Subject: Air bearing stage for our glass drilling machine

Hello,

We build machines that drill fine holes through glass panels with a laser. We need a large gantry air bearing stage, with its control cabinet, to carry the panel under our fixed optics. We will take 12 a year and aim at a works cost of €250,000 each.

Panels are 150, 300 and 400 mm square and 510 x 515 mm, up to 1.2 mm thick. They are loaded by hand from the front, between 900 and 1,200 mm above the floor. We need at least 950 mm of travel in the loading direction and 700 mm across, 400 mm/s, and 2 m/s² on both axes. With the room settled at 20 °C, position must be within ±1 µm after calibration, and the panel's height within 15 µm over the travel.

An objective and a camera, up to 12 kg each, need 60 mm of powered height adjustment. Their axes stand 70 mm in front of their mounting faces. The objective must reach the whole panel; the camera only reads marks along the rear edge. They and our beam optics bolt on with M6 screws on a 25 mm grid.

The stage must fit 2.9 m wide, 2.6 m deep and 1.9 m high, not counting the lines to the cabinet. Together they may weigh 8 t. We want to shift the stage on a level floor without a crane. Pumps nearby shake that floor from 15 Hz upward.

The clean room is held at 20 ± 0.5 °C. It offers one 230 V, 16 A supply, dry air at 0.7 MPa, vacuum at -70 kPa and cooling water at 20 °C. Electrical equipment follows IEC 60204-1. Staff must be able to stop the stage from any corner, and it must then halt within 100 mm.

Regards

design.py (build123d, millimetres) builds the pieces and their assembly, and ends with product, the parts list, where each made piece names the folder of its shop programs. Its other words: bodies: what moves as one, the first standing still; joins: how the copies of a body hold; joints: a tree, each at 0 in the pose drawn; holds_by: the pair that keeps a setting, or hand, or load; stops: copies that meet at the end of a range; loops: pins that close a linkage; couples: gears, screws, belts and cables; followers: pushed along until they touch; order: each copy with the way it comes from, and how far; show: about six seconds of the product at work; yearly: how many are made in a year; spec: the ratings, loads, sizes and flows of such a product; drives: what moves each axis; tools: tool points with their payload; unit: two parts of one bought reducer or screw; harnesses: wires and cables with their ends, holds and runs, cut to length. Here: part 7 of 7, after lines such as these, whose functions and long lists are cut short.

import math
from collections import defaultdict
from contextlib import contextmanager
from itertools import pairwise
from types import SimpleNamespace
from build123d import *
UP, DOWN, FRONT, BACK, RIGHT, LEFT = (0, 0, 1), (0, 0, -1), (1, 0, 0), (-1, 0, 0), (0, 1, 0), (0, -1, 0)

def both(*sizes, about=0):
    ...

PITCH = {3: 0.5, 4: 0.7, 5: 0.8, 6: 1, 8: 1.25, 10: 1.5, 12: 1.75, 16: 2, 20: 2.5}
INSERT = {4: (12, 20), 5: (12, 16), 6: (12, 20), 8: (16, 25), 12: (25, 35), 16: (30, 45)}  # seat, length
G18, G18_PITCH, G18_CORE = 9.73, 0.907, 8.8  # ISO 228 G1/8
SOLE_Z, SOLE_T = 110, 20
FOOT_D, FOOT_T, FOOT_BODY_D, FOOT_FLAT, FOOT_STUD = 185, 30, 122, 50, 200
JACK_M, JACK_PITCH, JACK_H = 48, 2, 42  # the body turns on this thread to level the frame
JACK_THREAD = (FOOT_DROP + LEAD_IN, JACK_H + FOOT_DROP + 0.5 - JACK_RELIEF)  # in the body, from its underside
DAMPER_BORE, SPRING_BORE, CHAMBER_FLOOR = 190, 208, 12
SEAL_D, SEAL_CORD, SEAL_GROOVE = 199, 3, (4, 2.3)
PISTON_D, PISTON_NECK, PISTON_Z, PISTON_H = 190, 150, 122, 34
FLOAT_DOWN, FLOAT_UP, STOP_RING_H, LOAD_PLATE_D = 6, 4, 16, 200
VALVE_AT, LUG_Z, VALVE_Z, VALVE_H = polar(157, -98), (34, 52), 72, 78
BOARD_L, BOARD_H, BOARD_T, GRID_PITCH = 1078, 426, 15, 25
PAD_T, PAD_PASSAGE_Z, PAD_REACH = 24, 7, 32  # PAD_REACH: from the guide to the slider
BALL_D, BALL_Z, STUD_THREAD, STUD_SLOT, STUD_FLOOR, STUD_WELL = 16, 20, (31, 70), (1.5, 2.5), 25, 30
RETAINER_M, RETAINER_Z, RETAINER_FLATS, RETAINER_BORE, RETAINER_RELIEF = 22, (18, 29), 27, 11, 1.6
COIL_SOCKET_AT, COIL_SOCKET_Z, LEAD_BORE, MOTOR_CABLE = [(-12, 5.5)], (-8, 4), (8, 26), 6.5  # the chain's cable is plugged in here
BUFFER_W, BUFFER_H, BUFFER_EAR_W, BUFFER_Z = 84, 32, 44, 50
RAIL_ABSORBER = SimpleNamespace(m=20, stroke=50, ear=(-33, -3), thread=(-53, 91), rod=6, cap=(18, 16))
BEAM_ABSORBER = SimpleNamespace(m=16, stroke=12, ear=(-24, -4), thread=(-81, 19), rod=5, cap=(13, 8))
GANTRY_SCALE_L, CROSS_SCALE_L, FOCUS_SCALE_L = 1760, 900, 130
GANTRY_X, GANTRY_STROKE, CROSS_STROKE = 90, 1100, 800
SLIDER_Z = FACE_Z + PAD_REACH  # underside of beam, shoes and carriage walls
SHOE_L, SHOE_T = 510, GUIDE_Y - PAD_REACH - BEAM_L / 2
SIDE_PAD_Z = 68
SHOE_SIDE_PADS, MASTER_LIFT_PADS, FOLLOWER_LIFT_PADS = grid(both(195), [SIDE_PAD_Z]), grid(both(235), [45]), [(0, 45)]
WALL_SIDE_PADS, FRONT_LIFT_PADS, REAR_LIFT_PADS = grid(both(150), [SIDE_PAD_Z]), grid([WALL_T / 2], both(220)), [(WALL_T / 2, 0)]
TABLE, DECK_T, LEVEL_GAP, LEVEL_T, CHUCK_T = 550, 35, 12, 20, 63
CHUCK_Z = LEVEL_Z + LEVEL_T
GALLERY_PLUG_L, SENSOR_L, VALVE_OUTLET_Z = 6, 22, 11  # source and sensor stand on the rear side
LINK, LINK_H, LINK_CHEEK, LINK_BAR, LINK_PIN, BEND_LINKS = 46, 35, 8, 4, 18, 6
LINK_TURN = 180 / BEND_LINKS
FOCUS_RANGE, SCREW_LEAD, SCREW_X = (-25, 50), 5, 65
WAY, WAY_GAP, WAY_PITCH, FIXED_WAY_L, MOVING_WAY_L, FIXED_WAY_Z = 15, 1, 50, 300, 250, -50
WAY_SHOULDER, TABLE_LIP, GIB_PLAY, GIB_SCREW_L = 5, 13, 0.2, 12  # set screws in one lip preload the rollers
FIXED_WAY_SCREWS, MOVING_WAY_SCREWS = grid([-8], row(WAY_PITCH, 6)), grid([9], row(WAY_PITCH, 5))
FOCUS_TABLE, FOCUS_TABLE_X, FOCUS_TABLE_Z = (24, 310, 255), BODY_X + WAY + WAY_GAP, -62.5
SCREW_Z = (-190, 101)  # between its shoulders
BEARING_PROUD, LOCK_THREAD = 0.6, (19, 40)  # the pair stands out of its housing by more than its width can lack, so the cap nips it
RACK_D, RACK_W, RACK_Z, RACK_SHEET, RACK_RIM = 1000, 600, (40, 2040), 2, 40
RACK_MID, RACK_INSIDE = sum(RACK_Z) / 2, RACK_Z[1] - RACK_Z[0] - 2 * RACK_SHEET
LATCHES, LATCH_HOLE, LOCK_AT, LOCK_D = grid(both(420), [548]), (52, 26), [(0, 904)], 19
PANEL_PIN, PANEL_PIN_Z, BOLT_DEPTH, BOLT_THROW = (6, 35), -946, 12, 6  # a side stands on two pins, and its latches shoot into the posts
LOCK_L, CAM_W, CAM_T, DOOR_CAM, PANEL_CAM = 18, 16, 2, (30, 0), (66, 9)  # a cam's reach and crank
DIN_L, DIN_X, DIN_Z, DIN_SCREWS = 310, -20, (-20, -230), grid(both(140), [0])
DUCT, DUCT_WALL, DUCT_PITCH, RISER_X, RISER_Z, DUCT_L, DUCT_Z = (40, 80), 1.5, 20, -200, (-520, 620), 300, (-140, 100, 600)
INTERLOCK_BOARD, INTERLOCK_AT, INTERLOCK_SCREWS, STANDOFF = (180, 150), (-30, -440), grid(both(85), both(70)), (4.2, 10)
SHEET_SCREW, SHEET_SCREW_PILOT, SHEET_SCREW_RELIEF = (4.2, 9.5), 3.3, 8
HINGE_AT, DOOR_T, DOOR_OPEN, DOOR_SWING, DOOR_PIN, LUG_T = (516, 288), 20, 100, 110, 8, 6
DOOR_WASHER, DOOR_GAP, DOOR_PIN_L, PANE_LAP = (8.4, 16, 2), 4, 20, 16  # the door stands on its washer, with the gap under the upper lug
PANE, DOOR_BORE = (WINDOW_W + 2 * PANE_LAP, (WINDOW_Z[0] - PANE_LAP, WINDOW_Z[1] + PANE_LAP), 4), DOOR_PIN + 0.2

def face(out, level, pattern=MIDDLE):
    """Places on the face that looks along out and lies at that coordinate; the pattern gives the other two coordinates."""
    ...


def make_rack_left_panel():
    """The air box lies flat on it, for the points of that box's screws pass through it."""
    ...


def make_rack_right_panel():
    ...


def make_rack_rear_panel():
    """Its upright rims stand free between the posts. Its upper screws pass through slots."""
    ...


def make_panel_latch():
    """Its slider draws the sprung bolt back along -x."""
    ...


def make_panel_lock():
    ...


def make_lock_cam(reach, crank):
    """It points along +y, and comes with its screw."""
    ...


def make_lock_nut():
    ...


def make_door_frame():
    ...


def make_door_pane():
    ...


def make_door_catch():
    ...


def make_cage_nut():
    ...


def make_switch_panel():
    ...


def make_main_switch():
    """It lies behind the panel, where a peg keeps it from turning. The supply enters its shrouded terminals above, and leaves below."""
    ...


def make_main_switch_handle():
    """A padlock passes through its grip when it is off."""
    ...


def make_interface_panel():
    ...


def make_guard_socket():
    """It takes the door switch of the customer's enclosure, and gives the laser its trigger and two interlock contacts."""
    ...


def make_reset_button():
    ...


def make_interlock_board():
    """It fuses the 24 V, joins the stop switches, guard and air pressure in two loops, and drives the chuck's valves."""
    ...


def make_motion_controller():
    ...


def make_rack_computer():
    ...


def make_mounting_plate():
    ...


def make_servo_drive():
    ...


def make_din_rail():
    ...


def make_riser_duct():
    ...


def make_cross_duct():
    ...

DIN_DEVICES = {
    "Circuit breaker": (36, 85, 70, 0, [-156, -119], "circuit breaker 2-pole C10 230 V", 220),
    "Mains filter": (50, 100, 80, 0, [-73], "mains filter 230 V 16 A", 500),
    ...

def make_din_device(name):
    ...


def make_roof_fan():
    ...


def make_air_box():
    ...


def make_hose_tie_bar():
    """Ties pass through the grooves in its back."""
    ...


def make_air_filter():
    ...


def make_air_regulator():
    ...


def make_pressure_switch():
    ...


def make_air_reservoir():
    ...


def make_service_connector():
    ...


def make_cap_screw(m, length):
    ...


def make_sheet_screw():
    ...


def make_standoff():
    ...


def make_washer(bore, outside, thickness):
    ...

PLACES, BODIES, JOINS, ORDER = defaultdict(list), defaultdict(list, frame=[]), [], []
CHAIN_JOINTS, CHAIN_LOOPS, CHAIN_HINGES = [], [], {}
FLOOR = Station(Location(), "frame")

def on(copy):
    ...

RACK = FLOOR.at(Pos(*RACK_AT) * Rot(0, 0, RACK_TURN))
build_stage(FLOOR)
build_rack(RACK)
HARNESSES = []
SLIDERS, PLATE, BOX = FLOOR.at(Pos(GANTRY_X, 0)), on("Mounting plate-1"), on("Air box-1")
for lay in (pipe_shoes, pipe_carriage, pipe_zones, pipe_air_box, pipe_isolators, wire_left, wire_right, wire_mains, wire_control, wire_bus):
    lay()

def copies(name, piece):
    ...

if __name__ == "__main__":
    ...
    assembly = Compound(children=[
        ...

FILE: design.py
        *copies("Cage nut", make_cage_nut()),  # Cage nut
        *copies("Mounting plate", make_mounting_plate()),  # Mounting plate
        *copies("Standoff", make_standoff()),  # Standoff
        *copies("Interlock board", make_interlock_board()),  # Interlock board
        *copies("Linear motor drive", make_servo_drive()),  # Linear motor drive
        *copies("Focus drive", make_servo_drive()),  # Focus drive
        *copies("DIN rail", make_din_rail()),  # DIN rail
        *copies("Cap screw M4x6", make_cap_screw(4, 6)),  # Cap screw M4x6
        *copies("Circuit breaker", make_din_device("Circuit breaker")),  # Circuit breaker
        *copies("Mains filter", make_din_device("Mains filter")),  # Mains filter
        *copies("Contactor", make_din_device("Contactor")),  # Contactor
        *copies("Safety relay", make_din_device("Safety relay")),  # Safety relay
        *copies("Power supply", make_din_device("Power supply")),  # Power supply
        *copies("Terminal row", make_din_device("Terminal row")),  # Terminal row
        *copies("Riser duct", make_riser_duct()),  # Riser duct
        *copies("Cross duct", make_cross_duct()),  # Cross duct
        *copies("Rack computer", make_rack_computer()),  # Rack computer
        *copies("Interface panel", make_interface_panel()),  # Interface panel
        *copies("Guard socket", make_guard_socket()),  # Guard socket
        *copies("Reset button", make_reset_button()),  # Reset button
        *copies("Motion controller", make_motion_controller()),  # Motion controller
        *copies("Switch panel", make_switch_panel()),  # Switch panel
        *copies("Main switch", make_main_switch()),  # Main switch
        *copies("Main switch handle", make_main_switch_handle()),  # Main switch handle
        *copies("Roof fan", make_roof_fan()),  # Roof fan
        *copies("Sheet screw", make_sheet_screw()),  # Sheet screw
        *copies("Rack rear panel", make_rack_rear_panel()),  # Rack rear panel
        *copies("Panel pin", make_washer(3.5, *PANEL_PIN)),  # Panel pin
        *copies("Rack left panel", make_rack_left_panel()),  # Rack left panel
        *copies("Panel latch", make_panel_latch()),  # Panel latch
        *copies("Panel lock", make_panel_lock()),  # Panel lock
        *copies("Lock nut", make_lock_nut()),  # Lock nut
        *copies("Panel cam", make_lock_cam(*PANEL_CAM)),  # Panel cam
        *copies("Air box", make_air_box()),  # Air box
        *copies("Hose tie bar", make_hose_tie_bar()),  # Hose tie bar
        *copies("Cap screw M5x10", make_cap_screw(5, 10)),  # Cap screw M5x10
        *copies("Air filter", make_air_filter()),  # Air filter
        *copies("Air regulator", make_air_regulator()),  # Air regulator
        *copies("Pressure switch", make_pressure_switch()),  # Pressure switch
        *copies("Air reservoir", make_air_reservoir()),  # Air reservoir
        *copies("Service connector", make_service_connector()),  # Service connector
        *copies("Rack right panel", make_rack_right_panel()),  # Rack right panel
        *copies("Door catch", make_door_catch()),  # Door catch
        *copies("Door washer", make_washer(*DOOR_WASHER)),  # Door washer
        *copies("Door frame", make_door_frame()),  # Door frame
        *copies("Door cam", make_lock_cam(*DOOR_CAM)),  # Door cam
        *copies("Door pane", make_door_pane()),  # Door pane
        *copies("Door pin", make_washer(4.5, DOOR_PIN, DOOR_PIN_L)),  # Door pin
    ])


# ======== Product


def threads(places, d, depth, pitch=None, male=False):
    """Threads that run inward from places."""
    ends = [(place.position, (place * Pos(0, 0, -depth)).position) for place in places]
    return [{"male": male, "d": d, "pitch": pitch or PITCH[d], "from": [round(v, 3) for v in a], "to": [round(v, 3) for v in b]} for a, b in ends]


def made(material, finish, *names, **words):
    return {name: {"folder": name.lower().replace(" ", "_"), "material": material, "finish": finish, **words} for name in names}


def bought(name, finish, grams, **words):
    return {"bought": name, "finish": finish, "grams": grams, **words}


def stud_threads(*seats):
    return threads([place for places in seats for place in places], 10, STUD_FLOOR, 1)


def ear_thread(absorber):
    front, back = absorber.ear
    return threads(face(FRONT, back, [(0, BUFFER_Z)]), absorber.m, back - front, 1.5)


def bought_absorber(unit, absorber, *grams):
    name, (nose, tail) = f"shock absorber M{absorber.m}x1.5, {absorber.stroke} stroke, with cap", absorber.thread
    return {f"{unit} body": bought(name, "nickel", grams[0], threads=threads(face(UP, tail), absorber.m, tail - nose, 1.5, True)),
            f"{unit} plunger": bought(name, "white plastic", grams[1])}


def rolled(name, start, end):
    """The chain's pins while its bend rolls on by one link; those within the bend find their own angle."""
    below, pins = CHAIN_HINGES[name]
    bent = lambda k, roll: below + roll <= k < below + roll + BEND_LINKS
    return {f"{name} pin {k}": LINK_TURN * (bent(k, end) - bent(k, 0)) for k in pins if not (bent(k, start) and bent(k, end))}


def traverse(*stops):
    steps = []
    for start, end in pairwise(stops):
        count = max(abs(b - a) for a, b in zip(start[:2], end))
        poses = [[round(a + (b - a) * k / count) for a, b in zip(start, end)] for k in range(count + 1)]
        for (g, c, *_), (to_g, to_c, front, rear) in pairwise(poses):
            chains = {**rolled("rail chain", g, to_g), **rolled("front chain", c, to_c), **rolled("rear chain", -c, -to_c)}
            axes = {"gantry": 2 * LINK * to_g, "cross": 2 * LINK * to_c, "front focus": front, "rear focus": rear}
            steps.append({"move": {**axes, **chains}, "seconds": 0.75, "steady": True})
    return steps


STEEL, ALUMINIUM, STAINLESS, SHEET = "mild steel S235", "aluminium 6061-T6", "stainless steel 304", "steel DC01"
BLACK, ANODISED, STONE, BLUE, RACK_BLACK = "#161616 paint", "#3a3b3c anodised aluminium", "#38383a granite", "#232a86 paint", "#26282c paint"
SPEED, THRUST, PEAK_THRUST = 500, 120, 480  # mm/s; N of one linear motor
FOCUS_THRUST = round(1.27 * 0.9 * 2000 * math.pi / SCREW_LEAD)  # 1.27 N m through the ball screw
LIFT = round(4 * 0.6 * math.pi / 4 * ((PISTON_D + SPRING_BORE) / 2) ** 2)  # four isolators at 0.6 MPa
TOP = face(UP, 0)
CASTER, VALVE = "swivel caster 75 mm, 900 kg, M20 stem", "pneumatic levelling valve with sprung plunger, 6 tube"
STOP = "emergency stop switch 22 mm, 40 mushroom, 2 NC, 24 V"
WAYS, BALL_SCREW = "crossed-roller way size 6, 300 and 250 long", "ground ball screw 16 x 5, C3, with flange nut"
BEARING_PAIR = "matched pair of sealed angular contact ball bearings 7201 B, 12 x 32 x 20, back to back, preloaded"
SERVO = "servo motor 230 V 400 W 1.27 N m with encoder and 24 V brake"
WIDE, NARROW = "energy chain 27 x 64, pitch 46, R 86", "energy chain 27 x 38, pitch 46, R 86"

PIECES = {
    **made(STEEL, BLACK, "Side tube", "End tube", "Cross tube", "Corner post", "Corner sole", "Front seat", "Rear seat", "Foot ledge", "Ledge web",
           "Enclosure pad", "Caster pad", "Isolator plate"),
    **made(STEEL, "#8e1620 paint", "Lock plate"),
    **made(STEEL, "zinc steel", "Foot base",
           threads=threads(face(DOWN, 0), 16, FOOT_T) + threads(face(UP, FOOT_T + JACK_H), JACK_M, JACK_H - 4, JACK_PITCH, True)),
    **made(STEEL, "zinc steel", "Foot body", threads=threads(face(DOWN, JACK_THREAD[0]), JACK_M, JACK_THREAD[1] - JACK_THREAD[0], JACK_PITCH)),
    **made(SHEET, "#a9b6bd paint", "Floor plate"),
    **made("rubber NBR", "black rubber", "Foot pad", "Rolling diaphragm", "Piston bumper"),
    **made("aluminium A356", BLUE, "Damping chamber"),
    **made(ALUMINIUM, BLUE, "Spring chamber", "Stop ring"),
    **made(ALUMINIUM, "aluminium", "Isolator piston", "Coil bar", "Focus table", "Nut block", "Upper bearing housing", "Lower bearing housing",
           "Bearing cap", "Hose tie bar"),
    **made("granite", STONE, "Base", "Rail", "Column", "Bridge", "Bridge end cover", "Crossbeam"),
    **made(ALUMINIUM, ANODISED, "Load plate", "Breadboard", "Top plate", "Air manifold", "Readhead shelf", "Coil carrier", "Tray arm",
           "Carriage deck", "Coil hanger", "Levelling plate", "Chuck", "Focus back plate", "Focus body", "Upper table cover", "Lower table cover",
           "Motor plate", "Motor hood", "Hood front", "Readhead post"),
    **made(ALUMINIUM, ANODISED, "Buffer block", threads=ear_thread(RAIL_ABSORBER)),
    **made(ALUMINIUM, ANODISED, "Beam buffer block", threads=ear_thread(BEAM_ABSORBER)),
    **made(ALUMINIUM, ANODISED, "Master shoe", threads=stud_threads(face(DOWN, 0, MASTER_LIFT_PADS), face(RIGHT, SHOE_T, SHOE_SIDE_PADS))),
    **made(ALUMINIUM, ANODISED, "Preload shoe", threads=stud_threads(face(DOWN, 0, FOLLOWER_LIFT_PADS))),
    **made(ALUMINIUM, ANODISED, "Front wall", threads=stud_threads(face(DOWN, 0, FRONT_LIFT_PADS), face(BACK, 0, WALL_SIDE_PADS))),
    **made(ALUMINIUM, ANODISED, "Rear wall", threads=stud_threads(face(DOWN, 0, REAR_LIFT_PADS))),
    **made("aluminium 7075-T6", "aluminium", "Small lift pad", "Medium lift pad", "Large lift pad", "Side pad",
           threads=threads(face(UP, PAD_T), RETAINER_M, PAD_T - RETAINER_Z[0], 1)),
    **made("stainless steel 17-4PH", "stainless steel", "Ball stud", threads=threads(face(UP, STUD_THREAD[1]), 10, STUD_THREAD[1] - STUD_THREAD[0], 1, True)),
    **made("stainless steel 17-4PH", "stainless steel", "Preload diaphragm", threads=stud_threads(face(DOWN, 0))),
    **made("brass C360", "brass", "Ball retainer", threads=threads(face(UP, PAD_T), RETAINER_M, PAD_T - RETAINER_Z[0], 1, True)),
    **made(STEEL, "nickel", "Rail lower yoke", "Rail upper yoke", "Beam lower yoke", "Beam upper yoke"),
    **made("copper winding", "copper", "Motor coil"),
    **made("cast epoxy", "black plastic", "Coil potting"),
    **made("copper", "copper", "Coil skin"),
    **made("FR4", "green plastic", "Coil link board", "Interlock board"),
    **made("aluminium 6063-T6", "aluminium", "Slotted bar"),
    **made(STAINLESS, "stainless steel", "Foot cover", "Stop box", "Rail tray", "Tray support", "Left chain bracket", "Right chain bracket", "Cross chain bracket"),
    **made(STAINLESS, RACK_BLACK, "Beam tray"),
    **made(SHEET, RACK_BLACK, "Rack floor", "Rack roof", "Rack left panel", "Rack right panel", "Rack rear panel", "Door frame", "Switch panel",
           "Interface panel", "Air box"),
    **made(STEEL, RACK_BLACK, "Rack post", "Hinge lug", "Lacing bar", "Door keeper"),
    **made(SHEET, "zinc steel", "Mounting plate"),
    **made("galvanised steel DX51D", "zinc steel", "Rack rail"),
    **made("fabric", "black fabric", "Diaphragm ply"),
    **made("rubber PU", "black rubber", "Focus buffer"),
    **made(ALUMINIUM, ANODISED, "Hood back"),
    **made(STEEL, BLACK, "Connector plate"),
    "Door pane": bought(f"toughened safety glass EN 12150, {PANE[0]} x {PANE[1][1] - PANE[1][0]} x {PANE[2]}, edges ground", "clear", 9330, material="glass"),
    "Caster fork": bought(CASTER, "#b39b4d paint", 1100, material=STEEL, threads=threads(face(DOWN, 0), 20, SOLE_T - 2, male=True)),
    "Caster wheel": bought(CASTER, "dark grey plastic", 300),
    "Thrust bearing": bought("needle thrust bearing AXK 3552 with washers AS and LS 3552", "steel", 55),
    "Levelling valve": bought(VALVE, "brass", 450, threads=threads(face(DOWN, 0), 10, 12)),
    "Valve plunger": bought(VALVE, "stainless steel", 30),
    "Stop guard": bought("guard collar for a 22 mm emergency stop", "#f5b50a plastic", 35),
    "Stop grommet": bought("grommet 5 x 8 for 1.5 sheet", "black rubber", 0.4, material="rubber"),
    "Entry edging": bought(f"edge grommet strip, EPDM, for {RACK_SHEET} sheet", "black rubber", 15, material="rubber"),
    "Stop switch": bought(STOP, "black plastic", 40, threads=threads(TOP, 22, 16, 1, True)),
    "Stop button": bought(STOP, "#c8323a plastic", 15),
    "Switch nut": bought("ring nut M22x1", "black plastic", 3, threads=threads(face(DOWN, 0), 22, 6, 1)),
    "Fitting M5": bought("push-in fitting M5 for 4 tube", "nickel", 4, threads=threads(TOP, 5, 4, male=True)),
    "Water fitting": bought("stainless push-in fitting M5 for 6 tube", "stainless steel", 6, material=STAINLESS, threads=threads(TOP, 5, 4, male=True)),
    "Elbow M5": bought("push-in elbow M5 for 4 tube", "nickel", 7, threads=threads(TOP, 5, 4, male=True)),
    "Vacuum elbow": bought("push-in elbow M5 for 6 tube", "nickel", 9, threads=threads(TOP, 5, 4, male=True)),
    "Blank M5": bought("blanking screw M5 with seal", "nickel", 2, threads=threads(TOP, 5, 4, male=True)),
    "Fitting G18": bought("push-in fitting G1/8 for 6 tube", "nickel", 10, threads=threads(TOP, G18, 6, G18_PITCH, True)),
    "Elbow G18": bought("push-in elbow G1/8 for 6 tube", "brass", 16, threads=threads(TOP, G18, 6, G18_PITCH, True)),
    "Blank G18": bought("blanking screw G1/8 with seal", "nickel", 8, threads=threads(TOP, G18, 6, G18_PITCH, True)),
    "Rail magnet row": bought("neodymium magnets N48H 46 x 28 x 5, array of 24 at 32", "nickel", 1160),
    "Beam magnet row": bought("neodymium magnets N48H 46 x 28 x 5, array of 18 at 32", "nickel", 870),
    "Thermistor": bought("winding thermistor NTC 10k in a double sleeve, 4 kV, with PTFE leads", "white plastic", 1),
    "Limit sensor": bought("factor 1 inductive proximity sensor 24 V, NC, 3 mm on all metals, with M5 connector", "black plastic", 8),
    "Gantry scale": bought(f"self-adhesive tape scale 20 um, {GANTRY_SCALE_L} long", "stainless steel", 40),
    "Cross scale": bought(f"self-adhesive tape scale 20 um, {CROSS_SCALE_L} long", "stainless steel", 21),
    "Focus scale": bought(f"self-adhesive tape scale 20 um with limit marks, {FOCUS_SCALE_L} long", "stainless steel", 3),
    "Readhead": bought("optical encoder readhead 5 V, 1 Vpp, with M8 connector", "#4a5f73 paint", 20),
    "Focus readhead": bought("optical encoder readhead 5 V, 1 Vpp, with two limit outputs", "#4a5f73 paint", 20),
    **bought_absorber("Absorber", RAIL_ABSORBER, 275, 20),
    **bought_absorber("Beam absorber", BEAM_ABSORBER, 110, 8),
    "Vacuum sensor": bought("vacuum sensor 24 V, 0 to -100 kPa, 1 to 5 V, M5, with M8 connector", "black plastic", 8, threads=threads(TOP, 5, 4, male=True)),
    "Vacuum valve": bought("3/2 solenoid valve for vacuum 24 V 1 W, base-fed with gasket, 4 tube", "#dcdcd4 plastic", 30),
    "Wide chain link": bought(WIDE, "black plastic", 38, material="PA6-GF30"),
    "Wide chain anchor": bought(WIDE, "black plastic", 38, material="PA6-GF30"),
    "Wide chain tail": bought(WIDE, "black plastic", 190, material="PA6-GF30"),
    "Narrow chain tail": bought(NARROW, "black plastic", 224, material="PA6-GF30"),
    "Narrow chain link": bought(NARROW, "black plastic", 32, material="PA6-GF30"),
    "Narrow chain anchor": bought(NARROW, "black plastic", 32, material="PA6-GF30"),
    "Cable saddle": bought("bonded cable tie mount 38 x 38", "black plastic", 5, material="PA6"),
    "Tie mount": bought("bonded cable tie mount 20 x 20", "black plastic", 1, material="PA6"),
    "Fixed way": bought(WAYS, "steel", 520),
    "Moving way": bought(WAYS, "steel", 390, threads=threads(face(FRONT, WAY + WAY_GAP, MOVING_WAY_SCREWS), 6, WAY)),
    "Ball screw": bought(BALL_SCREW, "steel", 480, threads=threads(face(UP, SCREW_Z[1] + LOCK_THREAD[1]), 12, LOCK_THREAD[1] - LOCK_THREAD[0], 1, True)),
    "Ball nut": bought(BALL_SCREW, "steel", 220),
    "Bearing lock nut": bought("bearing lock nut M12x1 with collar", "blackened steel", 22, threads=threads(face(DOWN, 0), 12, 19, 1)),
    "Coupling": bought("disc coupling 34 x 42, clamp hubs 10 and 14", "aluminium", 85),
    "Focus motor case": bought(SERVO, "aluminium", 1630),
    "Focus motor shaft": bought(SERVO, "steel", 70),
    "Panel latch": bought("snap-in slide latch 52 x 26 with sprung bolt", "black plastic", 12, material="ABS"),
    "Panel lock": bought("cam lock M19", "chrome", 45, threads=threads(face(DOWN, 0), LOCK_D, LOCK_L, 1, True) + threads(face(UP, LOCK_L), 5, 9)),
    "Panel cam": bought(f"cranked cam {PANEL_CAM[0]} for a cam lock, with its M5 screw", "zinc steel", 21, threads=threads(TOP, 5, 8, male=True)),
    "Door cam": bought(f"straight cam {DOOR_CAM[0]} for a cam lock, with its M5 screw", "zinc steel", 12, threads=threads(TOP, 5, 8, male=True)),
    "Panel pin": bought("coiled spring pin ISO 8750 {} x {}".format(*PANEL_PIN), "steel", 5, material="spring steel"),
    "Lock nut": bought("nut M19x1", "zinc steel", 5, threads=threads(face(DOWN, 0), LOCK_D, 4, 1)),
    "Rack foot": bought("levelling foot 50, M10", "black plastic", 90, threads=threads(face(DOWN, RACK_Z[0]), 10, 20, male=True)),
    "Door catch": bought("self-adhesive magnetic catch", "black plastic", 25),
    "Toothed washer": bought("toothed lock washer DIN 6798 A 6.4", "zinc steel", 0.4, material="spring steel"),
    "Thick washer M12": bought("washer DIN 7349 13 x 30 x 6", "stainless steel", 27, material=STAINLESS),
    "Thick washer M16": bought("washer DIN 7349 17 x 40 x 6", "stainless steel", 49, material=STAINLESS),
    "Door washer": bought("nylon thrust washer 8 x 16 x 2", "white plastic", 0.4, material="PA6"),
    "Cage nut": bought("cage nut M6", "zinc steel", 5, threads=threads(face(DOWN, 0), 6, 6)),
    "Main switch": bought("main switch, 2-pole disconnector IEC 60947-3, 230 V 25 A, terminals for 2 x 6 mm2", "light grey plastic", 160,
                          threads=threads(TOP, 22, 15, 1)),
    "Main switch handle": bought("padlockable rotary handle for a 22 mm hole", "#d8d24a plastic", 55, threads=threads(TOP, 22, 16, 1, True)),
    "Motion controller": bought("motion controller, 8 axes, 19 inch 2U, 24 V 40 W", "black paint", 4500),
    "Rack computer": bought("industrial computer, 19 inch 2U, 230 V 200 W", "grey paint", 8000),
    "Linear motor drive": bought("servo drive 230 V 5 A, 15 A peak, with quick-stop input, safe torque off and dynamic brake relay", "dark grey plastic", 1300),
    "Focus drive": bought("servo drive 230 V 400 W with quick-stop input and safe torque off", "dark grey plastic", 1100),
    "DIN rail": bought(f"DIN rail 35 x 7.5, {DIN_L} long", "zinc steel", 150),

    **{name: bought(device[5], "light grey plastic", device[6]) for name, device in DIN_DEVICES.items()},
    "Roof fan": bought("fan 120 x 25, 24 V 4 W", "black plastic", 160),
    "Air filter": bought("air filter 1/4 with bowl, 6 tube; elements 5 um and 0.01 um", "light grey plastic", 220),
    "Air regulator": bought("precision air regulator 1/4 with gauge, 6 tube", "light grey plastic", 300),
    "Pressure switch": bought("pressure switch 24 V, 0 to 1 MPa, 6 tube", "light grey plastic", 120),
    "Air reservoir": bought("air reservoir 2 l, 1.6 MPa, with check valve, 6 tube", "stainless steel", 1700),
    "Service connector": bought("push-in tube terminal, 4 ways for 6 tube; air, water and vacuum", "light grey plastic", 110),
    "Hose branch": bought("plug-in Y for 6 tube", "light grey plastic", 6),
    "Riser duct": bought(f"self-adhesive slotted wiring duct {DUCT[0]} x {DUCT[1]}, {RISER_Z[1] - RISER_Z[0]} long", "grey plastic", 480, material="PVC"),
    "Cross duct": bought(f"self-adhesive slotted wiring duct {DUCT[0]} x {DUCT[1]}, {DUCT_L} long", "grey plastic", 135, material="PVC"),
    "Guard socket": bought("panel socket M12, 12 pins, 30 V, M16 body", "nickel", 22, threads=threads(TOP, 16, 12, 1.5, True)),
    "Reset button": bought("push button 22 mm, 1 NO, 24 V", "#2450b4 plastic", 35, threads=threads(TOP, 22, 16, 1, True)),
    "Gland nut": bought("lock nut M16x1.5 for glands", "nickel", 3, threads=threads(face(DOWN, 0), 16, 3, 1.5)),
    "Cord gland": {"bought": "GLAND M16", "finish": "black plastic"},
    "Earth stud": {"bought": "STUD M6x16"},
    "Standoff": {"bought": f"STANDOFF M3x{STANDOFF[1]}"},
    "Sheet screw": {"bought": "TAPPING {}x{}".format(*SHEET_SCREW)},
    "Motor socket": bought("panel connector M12 power, 5 pins and earth, 630 V 8 A, with PTFE leads", "nickel", 14,
                           threads=threads(TOP, 12, -COIL_SOCKET_Z[0], 1.5, True)),
    "Chamber seal": {"bought": f"ORING {SEAL_D - SEAL_CORD}x{SEAL_CORD}"},
    "Upper bearing inner ring": bought(BEARING_PAIR, "steel", 18),
    "Upper bearing outer ring": bought(BEARING_PAIR, "steel", 56),
    "Lower bearing inner ring": {"bought": "BEARING 6000"},
    "Lower bearing outer ring": {"bought": "BEARING 6000"},
    "Circlip": bought("circlip DIN 471 10 x 1", "blackened steel", 0.5, material="spring steel", flexible=True),
    "Door pin": bought(f"coiled spring pin ISO 8750 {DOOR_PIN} x {DOOR_PIN_L}", "steel", 5, material="spring steel"),
    **{name: {"bought": standard, "finish": "stainless steel"} for name, standard in {
        "Foot stud": f"ROD M16x{FOOT_STUD}", "Washer M16": "ISO7089 M16", "Nut M16": "ISO4032 M16", "Nut M10": "ISO4032 M10",
        "Valve height screw": "ISO4017 M10x90", "Jack screw": "ISO4017 M8x80", "Gib screw": f"ISO4026 M5x{GIB_SCREW_L}", "Nut M6": "ISO4032 M6",
        "Stud lock nut": "ISO4035 M10x1", "Thin nut M10": "ISO4035 M10", "Absorber nut": "ISO4035 M20x1.5", "Beam absorber nut": "ISO4035 M16x1.5",
        "Gallery plug": f"ISO4026 M5x{GALLERY_PLUG_L}",
        **{name: name.replace("Cap screw", "ISO4762") for name in PLACES if name.startswith("Cap screw")}}.items()},
    **{f"Insert M{m}": bought(f"bonded stainless bush M{m} for stone, {d} x {length}", "stainless steel", round(0.006 * (d * d - m * m) * length),
                              material=STAINLESS, threads=threads(TOP, m, length)) for m, (d, length) in INSERT.items()},
}


FOCUS_AXES = {name: on(f"Ball screw-{k}").point(0, 0, 0) for k, name in enumerate(("front", "rear"), 1)}
PLUNGERS = range(1, len(PLACES["Valve plunger"]) + 1)
FLOAT_RANGE, GANTRY_RANGE = [-FLOAT_DOWN, FLOAT_UP], both(GANTRY_STROKE / 2, about=-GANTRY_X)
CHUCK_TOP = [GANTRY_X, 0, CHUCK_Z + CHUCK_T]


def slide(name, fixed, moving, at, axis, travel):
    return {"name": name, "type": "slide", "on": fixed, "moves": moving, "at": at, "axis": axis, "range": travel}


product = {
    "name": "Granite gantry air bearing stage",
    "yearly": 12,
    "pieces": PIECES,
    "bodies": dict(BODIES),
    "joins": JOINS,
    "joints": [
        slide("float", "frame", "base", on("Isolator piston-1").point(0, 0, PISTON_H), UP, FLOAT_RANGE),
        slide("gantry", "base", "gantry", [GANTRY_X, 0, SLIDER_Z + SIDE_PAD_Z], FRONT, GANTRY_RANGE),
        slide("cross", "gantry", "carriage", [GANTRY_X, 0, SLIDER_Z + SIDE_PAD_Z], RIGHT, both(CROSS_STROKE / 2)),
        *(slide(f"{name} focus", "base", f"{name} slide", at, UP, FOCUS_RANGE) for name, at in FOCUS_AXES.items()),
        *({"name": f"{name} screw", "type": "hinge", "on": "base", "moves": f"{name} screw", "at": at, "axis": UP} for name, at in FOCUS_AXES.items()),
        *(slide(f"plunger {k}", "frame", f"plunger {k}", on(f"Valve plunger-{k}").point(0, 0, VALVE_H), UP, FLOAT_RANGE) for k in PLUNGERS),
        {"name": "rack door", "type": "hinge", "on": "frame", "moves": "door", "at": RACK.point(*HINGE_AT, RACK_MID), "axis": UP,
         "range": [-DOOR_OPEN, DOOR_SWING - DOOR_OPEN], "holds_by": "hand"},
        *CHAIN_JOINTS,
    ],
    "loops": CHAIN_LOOPS,
    "stops": [
        {"joint": "float", "at": -FLOAT_DOWN, "between": ["Load plate-1", "Stop ring-1"]},
        {"joint": "float", "at": FLOAT_UP, "between": ["Isolator piston-1", "Stop ring-1"]},
        {"joint": "rack door", "at": -DOOR_OPEN, "between": ["Door frame-1", "Door catch-1"]},
        {"joint": "rack door", "at": DOOR_SWING - DOOR_OPEN, "between": ["Door frame-1", "Door pin-2"]},
    ],
    "couples": [{"follows": f"{name} screw", "drive": f"{name} focus", "ratio": -360 / SCREW_LEAD, "between": [f"Ball screw-{k}", f"Ball nut-{k}"], "unit": True}
                for k, name in enumerate(FOCUS_AXES, 1)],
    "followers": [{"joint": f"plunger {k}", "between": [f"Valve plunger-{k}", "Base-1"], "toward": 1} for k in PLUNGERS],
    "drives": [
        {"joint": "float", "by": ["Damping chamber-1", "Isolator piston-1"], "rated": LIFT, "peak": LIFT, "speed": 2},
        {"joint": "gantry", "by": ["Rail magnet row-1", "Coil potting-1"], "rated": 2 * THRUST, "peak": 2 * PEAK_THRUST, "speed": SPEED},
        {"joint": "cross", "by": ["Beam magnet row-1", "Coil potting-3"], "rated": THRUST, "peak": PEAK_THRUST, "speed": SPEED},
        *({"joint": f"{name} focus", "by": [f"Focus motor case-{k}", f"Focus motor shaft-{k}"], "rated": FOCUS_THRUST, "peak": 3 * FOCUS_THRUST,
           "speed": 100, "brake": True} for k, name in enumerate(FOCUS_AXES, 1)),
    ],
    "tools": [
        {"on": "Chuck-1", "at": CHUCK_TOP, "payload_kg": 10},
        *({"on": f"Focus table-{k}", "at": on(f"Focus table-{k}").point(FOCUS_TABLE[0], 0, 0), "payload_kg": 15} for k in (1, 2)),
    ],
    # Supplies and what they feed
    #   230 V 16 A: cord, main switch, two C10 breakers; one feeds the five drives through filter and both contactors, the other computer and 24 V supply
    #   Linear motor drives 1 to 3: left gantry, cross and right gantry coil units, 2.4 A; focus drives: servos, 2.8 A, and brakes; each drive its encoders
    #   24 V 10 A: the drives' logic; through the interlock board's fuses, controller, safety relay, fan, valves and sensors
    #   Safety relay: four stop switches, the enclosure's guard and the air pressure relay in series on two channels; at once it blocks the laser
    #   and has drives and controller stop, then it drops contactors and torque. A linear motor drive without torque or mains shorts its motor
    #   Air 0.7 MPa from the service connector: filters, reservoir, regulators; 0.6 MPa to three levelling valves; 0.5 MPa to four manifolds and fourteen pads
    #   From the same connector, house vacuum to the chuck's four valves, and chilled water through the three coil bars in series
    #   Left loom: left gantry and cross motors with their scales, three limit sensors, two stops, pad air, water in, the frame's earth
    #   Right loom: right gantry and both focus motors with their scales, three limit sensors, two stops, the chuck's valves and sensor, the
    #   pressure switch, pad air, vacuum, water out. Each loom earths the rail tray and the three magnet tracks of its side
    #   Stage and rack part at the two connector plates and the air box's push-in ports; each cable in a chain has a plug at its moving end
    "harnesses": [harness.laid() for harness in HARNESSES],
    "order": ORDER,
    "show": traverse((0, 0, 0, 0), (0, -4, FOCUS_RANGE[0], FOCUS_RANGE[0]), (4, 0, FOCUS_RANGE[1], FOCUS_RANGE[1])),
    "spec": {
        "grams": 6950000,
        "volts": 230,
        "watts": 3000,
        "bar": 7,
        "range_c": [19.5, 20.5],
        "vacuum": ["Chuck-1"],
        "mbar": 300,
        "wetted": [f"Coil bar-{k}" for k in (1, 2, 3)],
        "meets": ["dry air", "water"],
        "flows": [
            {"of": "air", "bar": 6, "in": on("Elbow G18-1").point(0, 0, 2), "out": on("Spring chamber-1").point(0, 0, 2 * CHAMBER_FLOOR), "bore": 1.5},
            {"of": "air", "bar": 5, "in": on("Fitting G18-1").point(0, 0, 2), "out": on("Fitting M5-8").point(0, 0, 2), "bore": 2},
            {"of": "water", "bar": 2, "in": on("Water fitting-1").point(0, 0, 2), "out": on("Water fitting-2").point(0, 0, 2), "bore": 2.5},
        ],
        "loads": [{"in": "Spring chamber-1", "bar": 6}, {"in": "Damping chamber-1", "bar": 6}],
        "mates": [
            *([f"Breadboard-{k}", "table holes M6", on(f"Breadboard-{k}").point(BOARD_T, -375, -37.5), FRONT] for k in (1, 2)),
            *([f"Focus table-{k}", "table holes M6", on(f"Focus table-{k}").point(FOCUS_TABLE[0], 0, -12.5), out] for k, out in ((1, FRONT), (2, BACK))),
        ],
    },
}
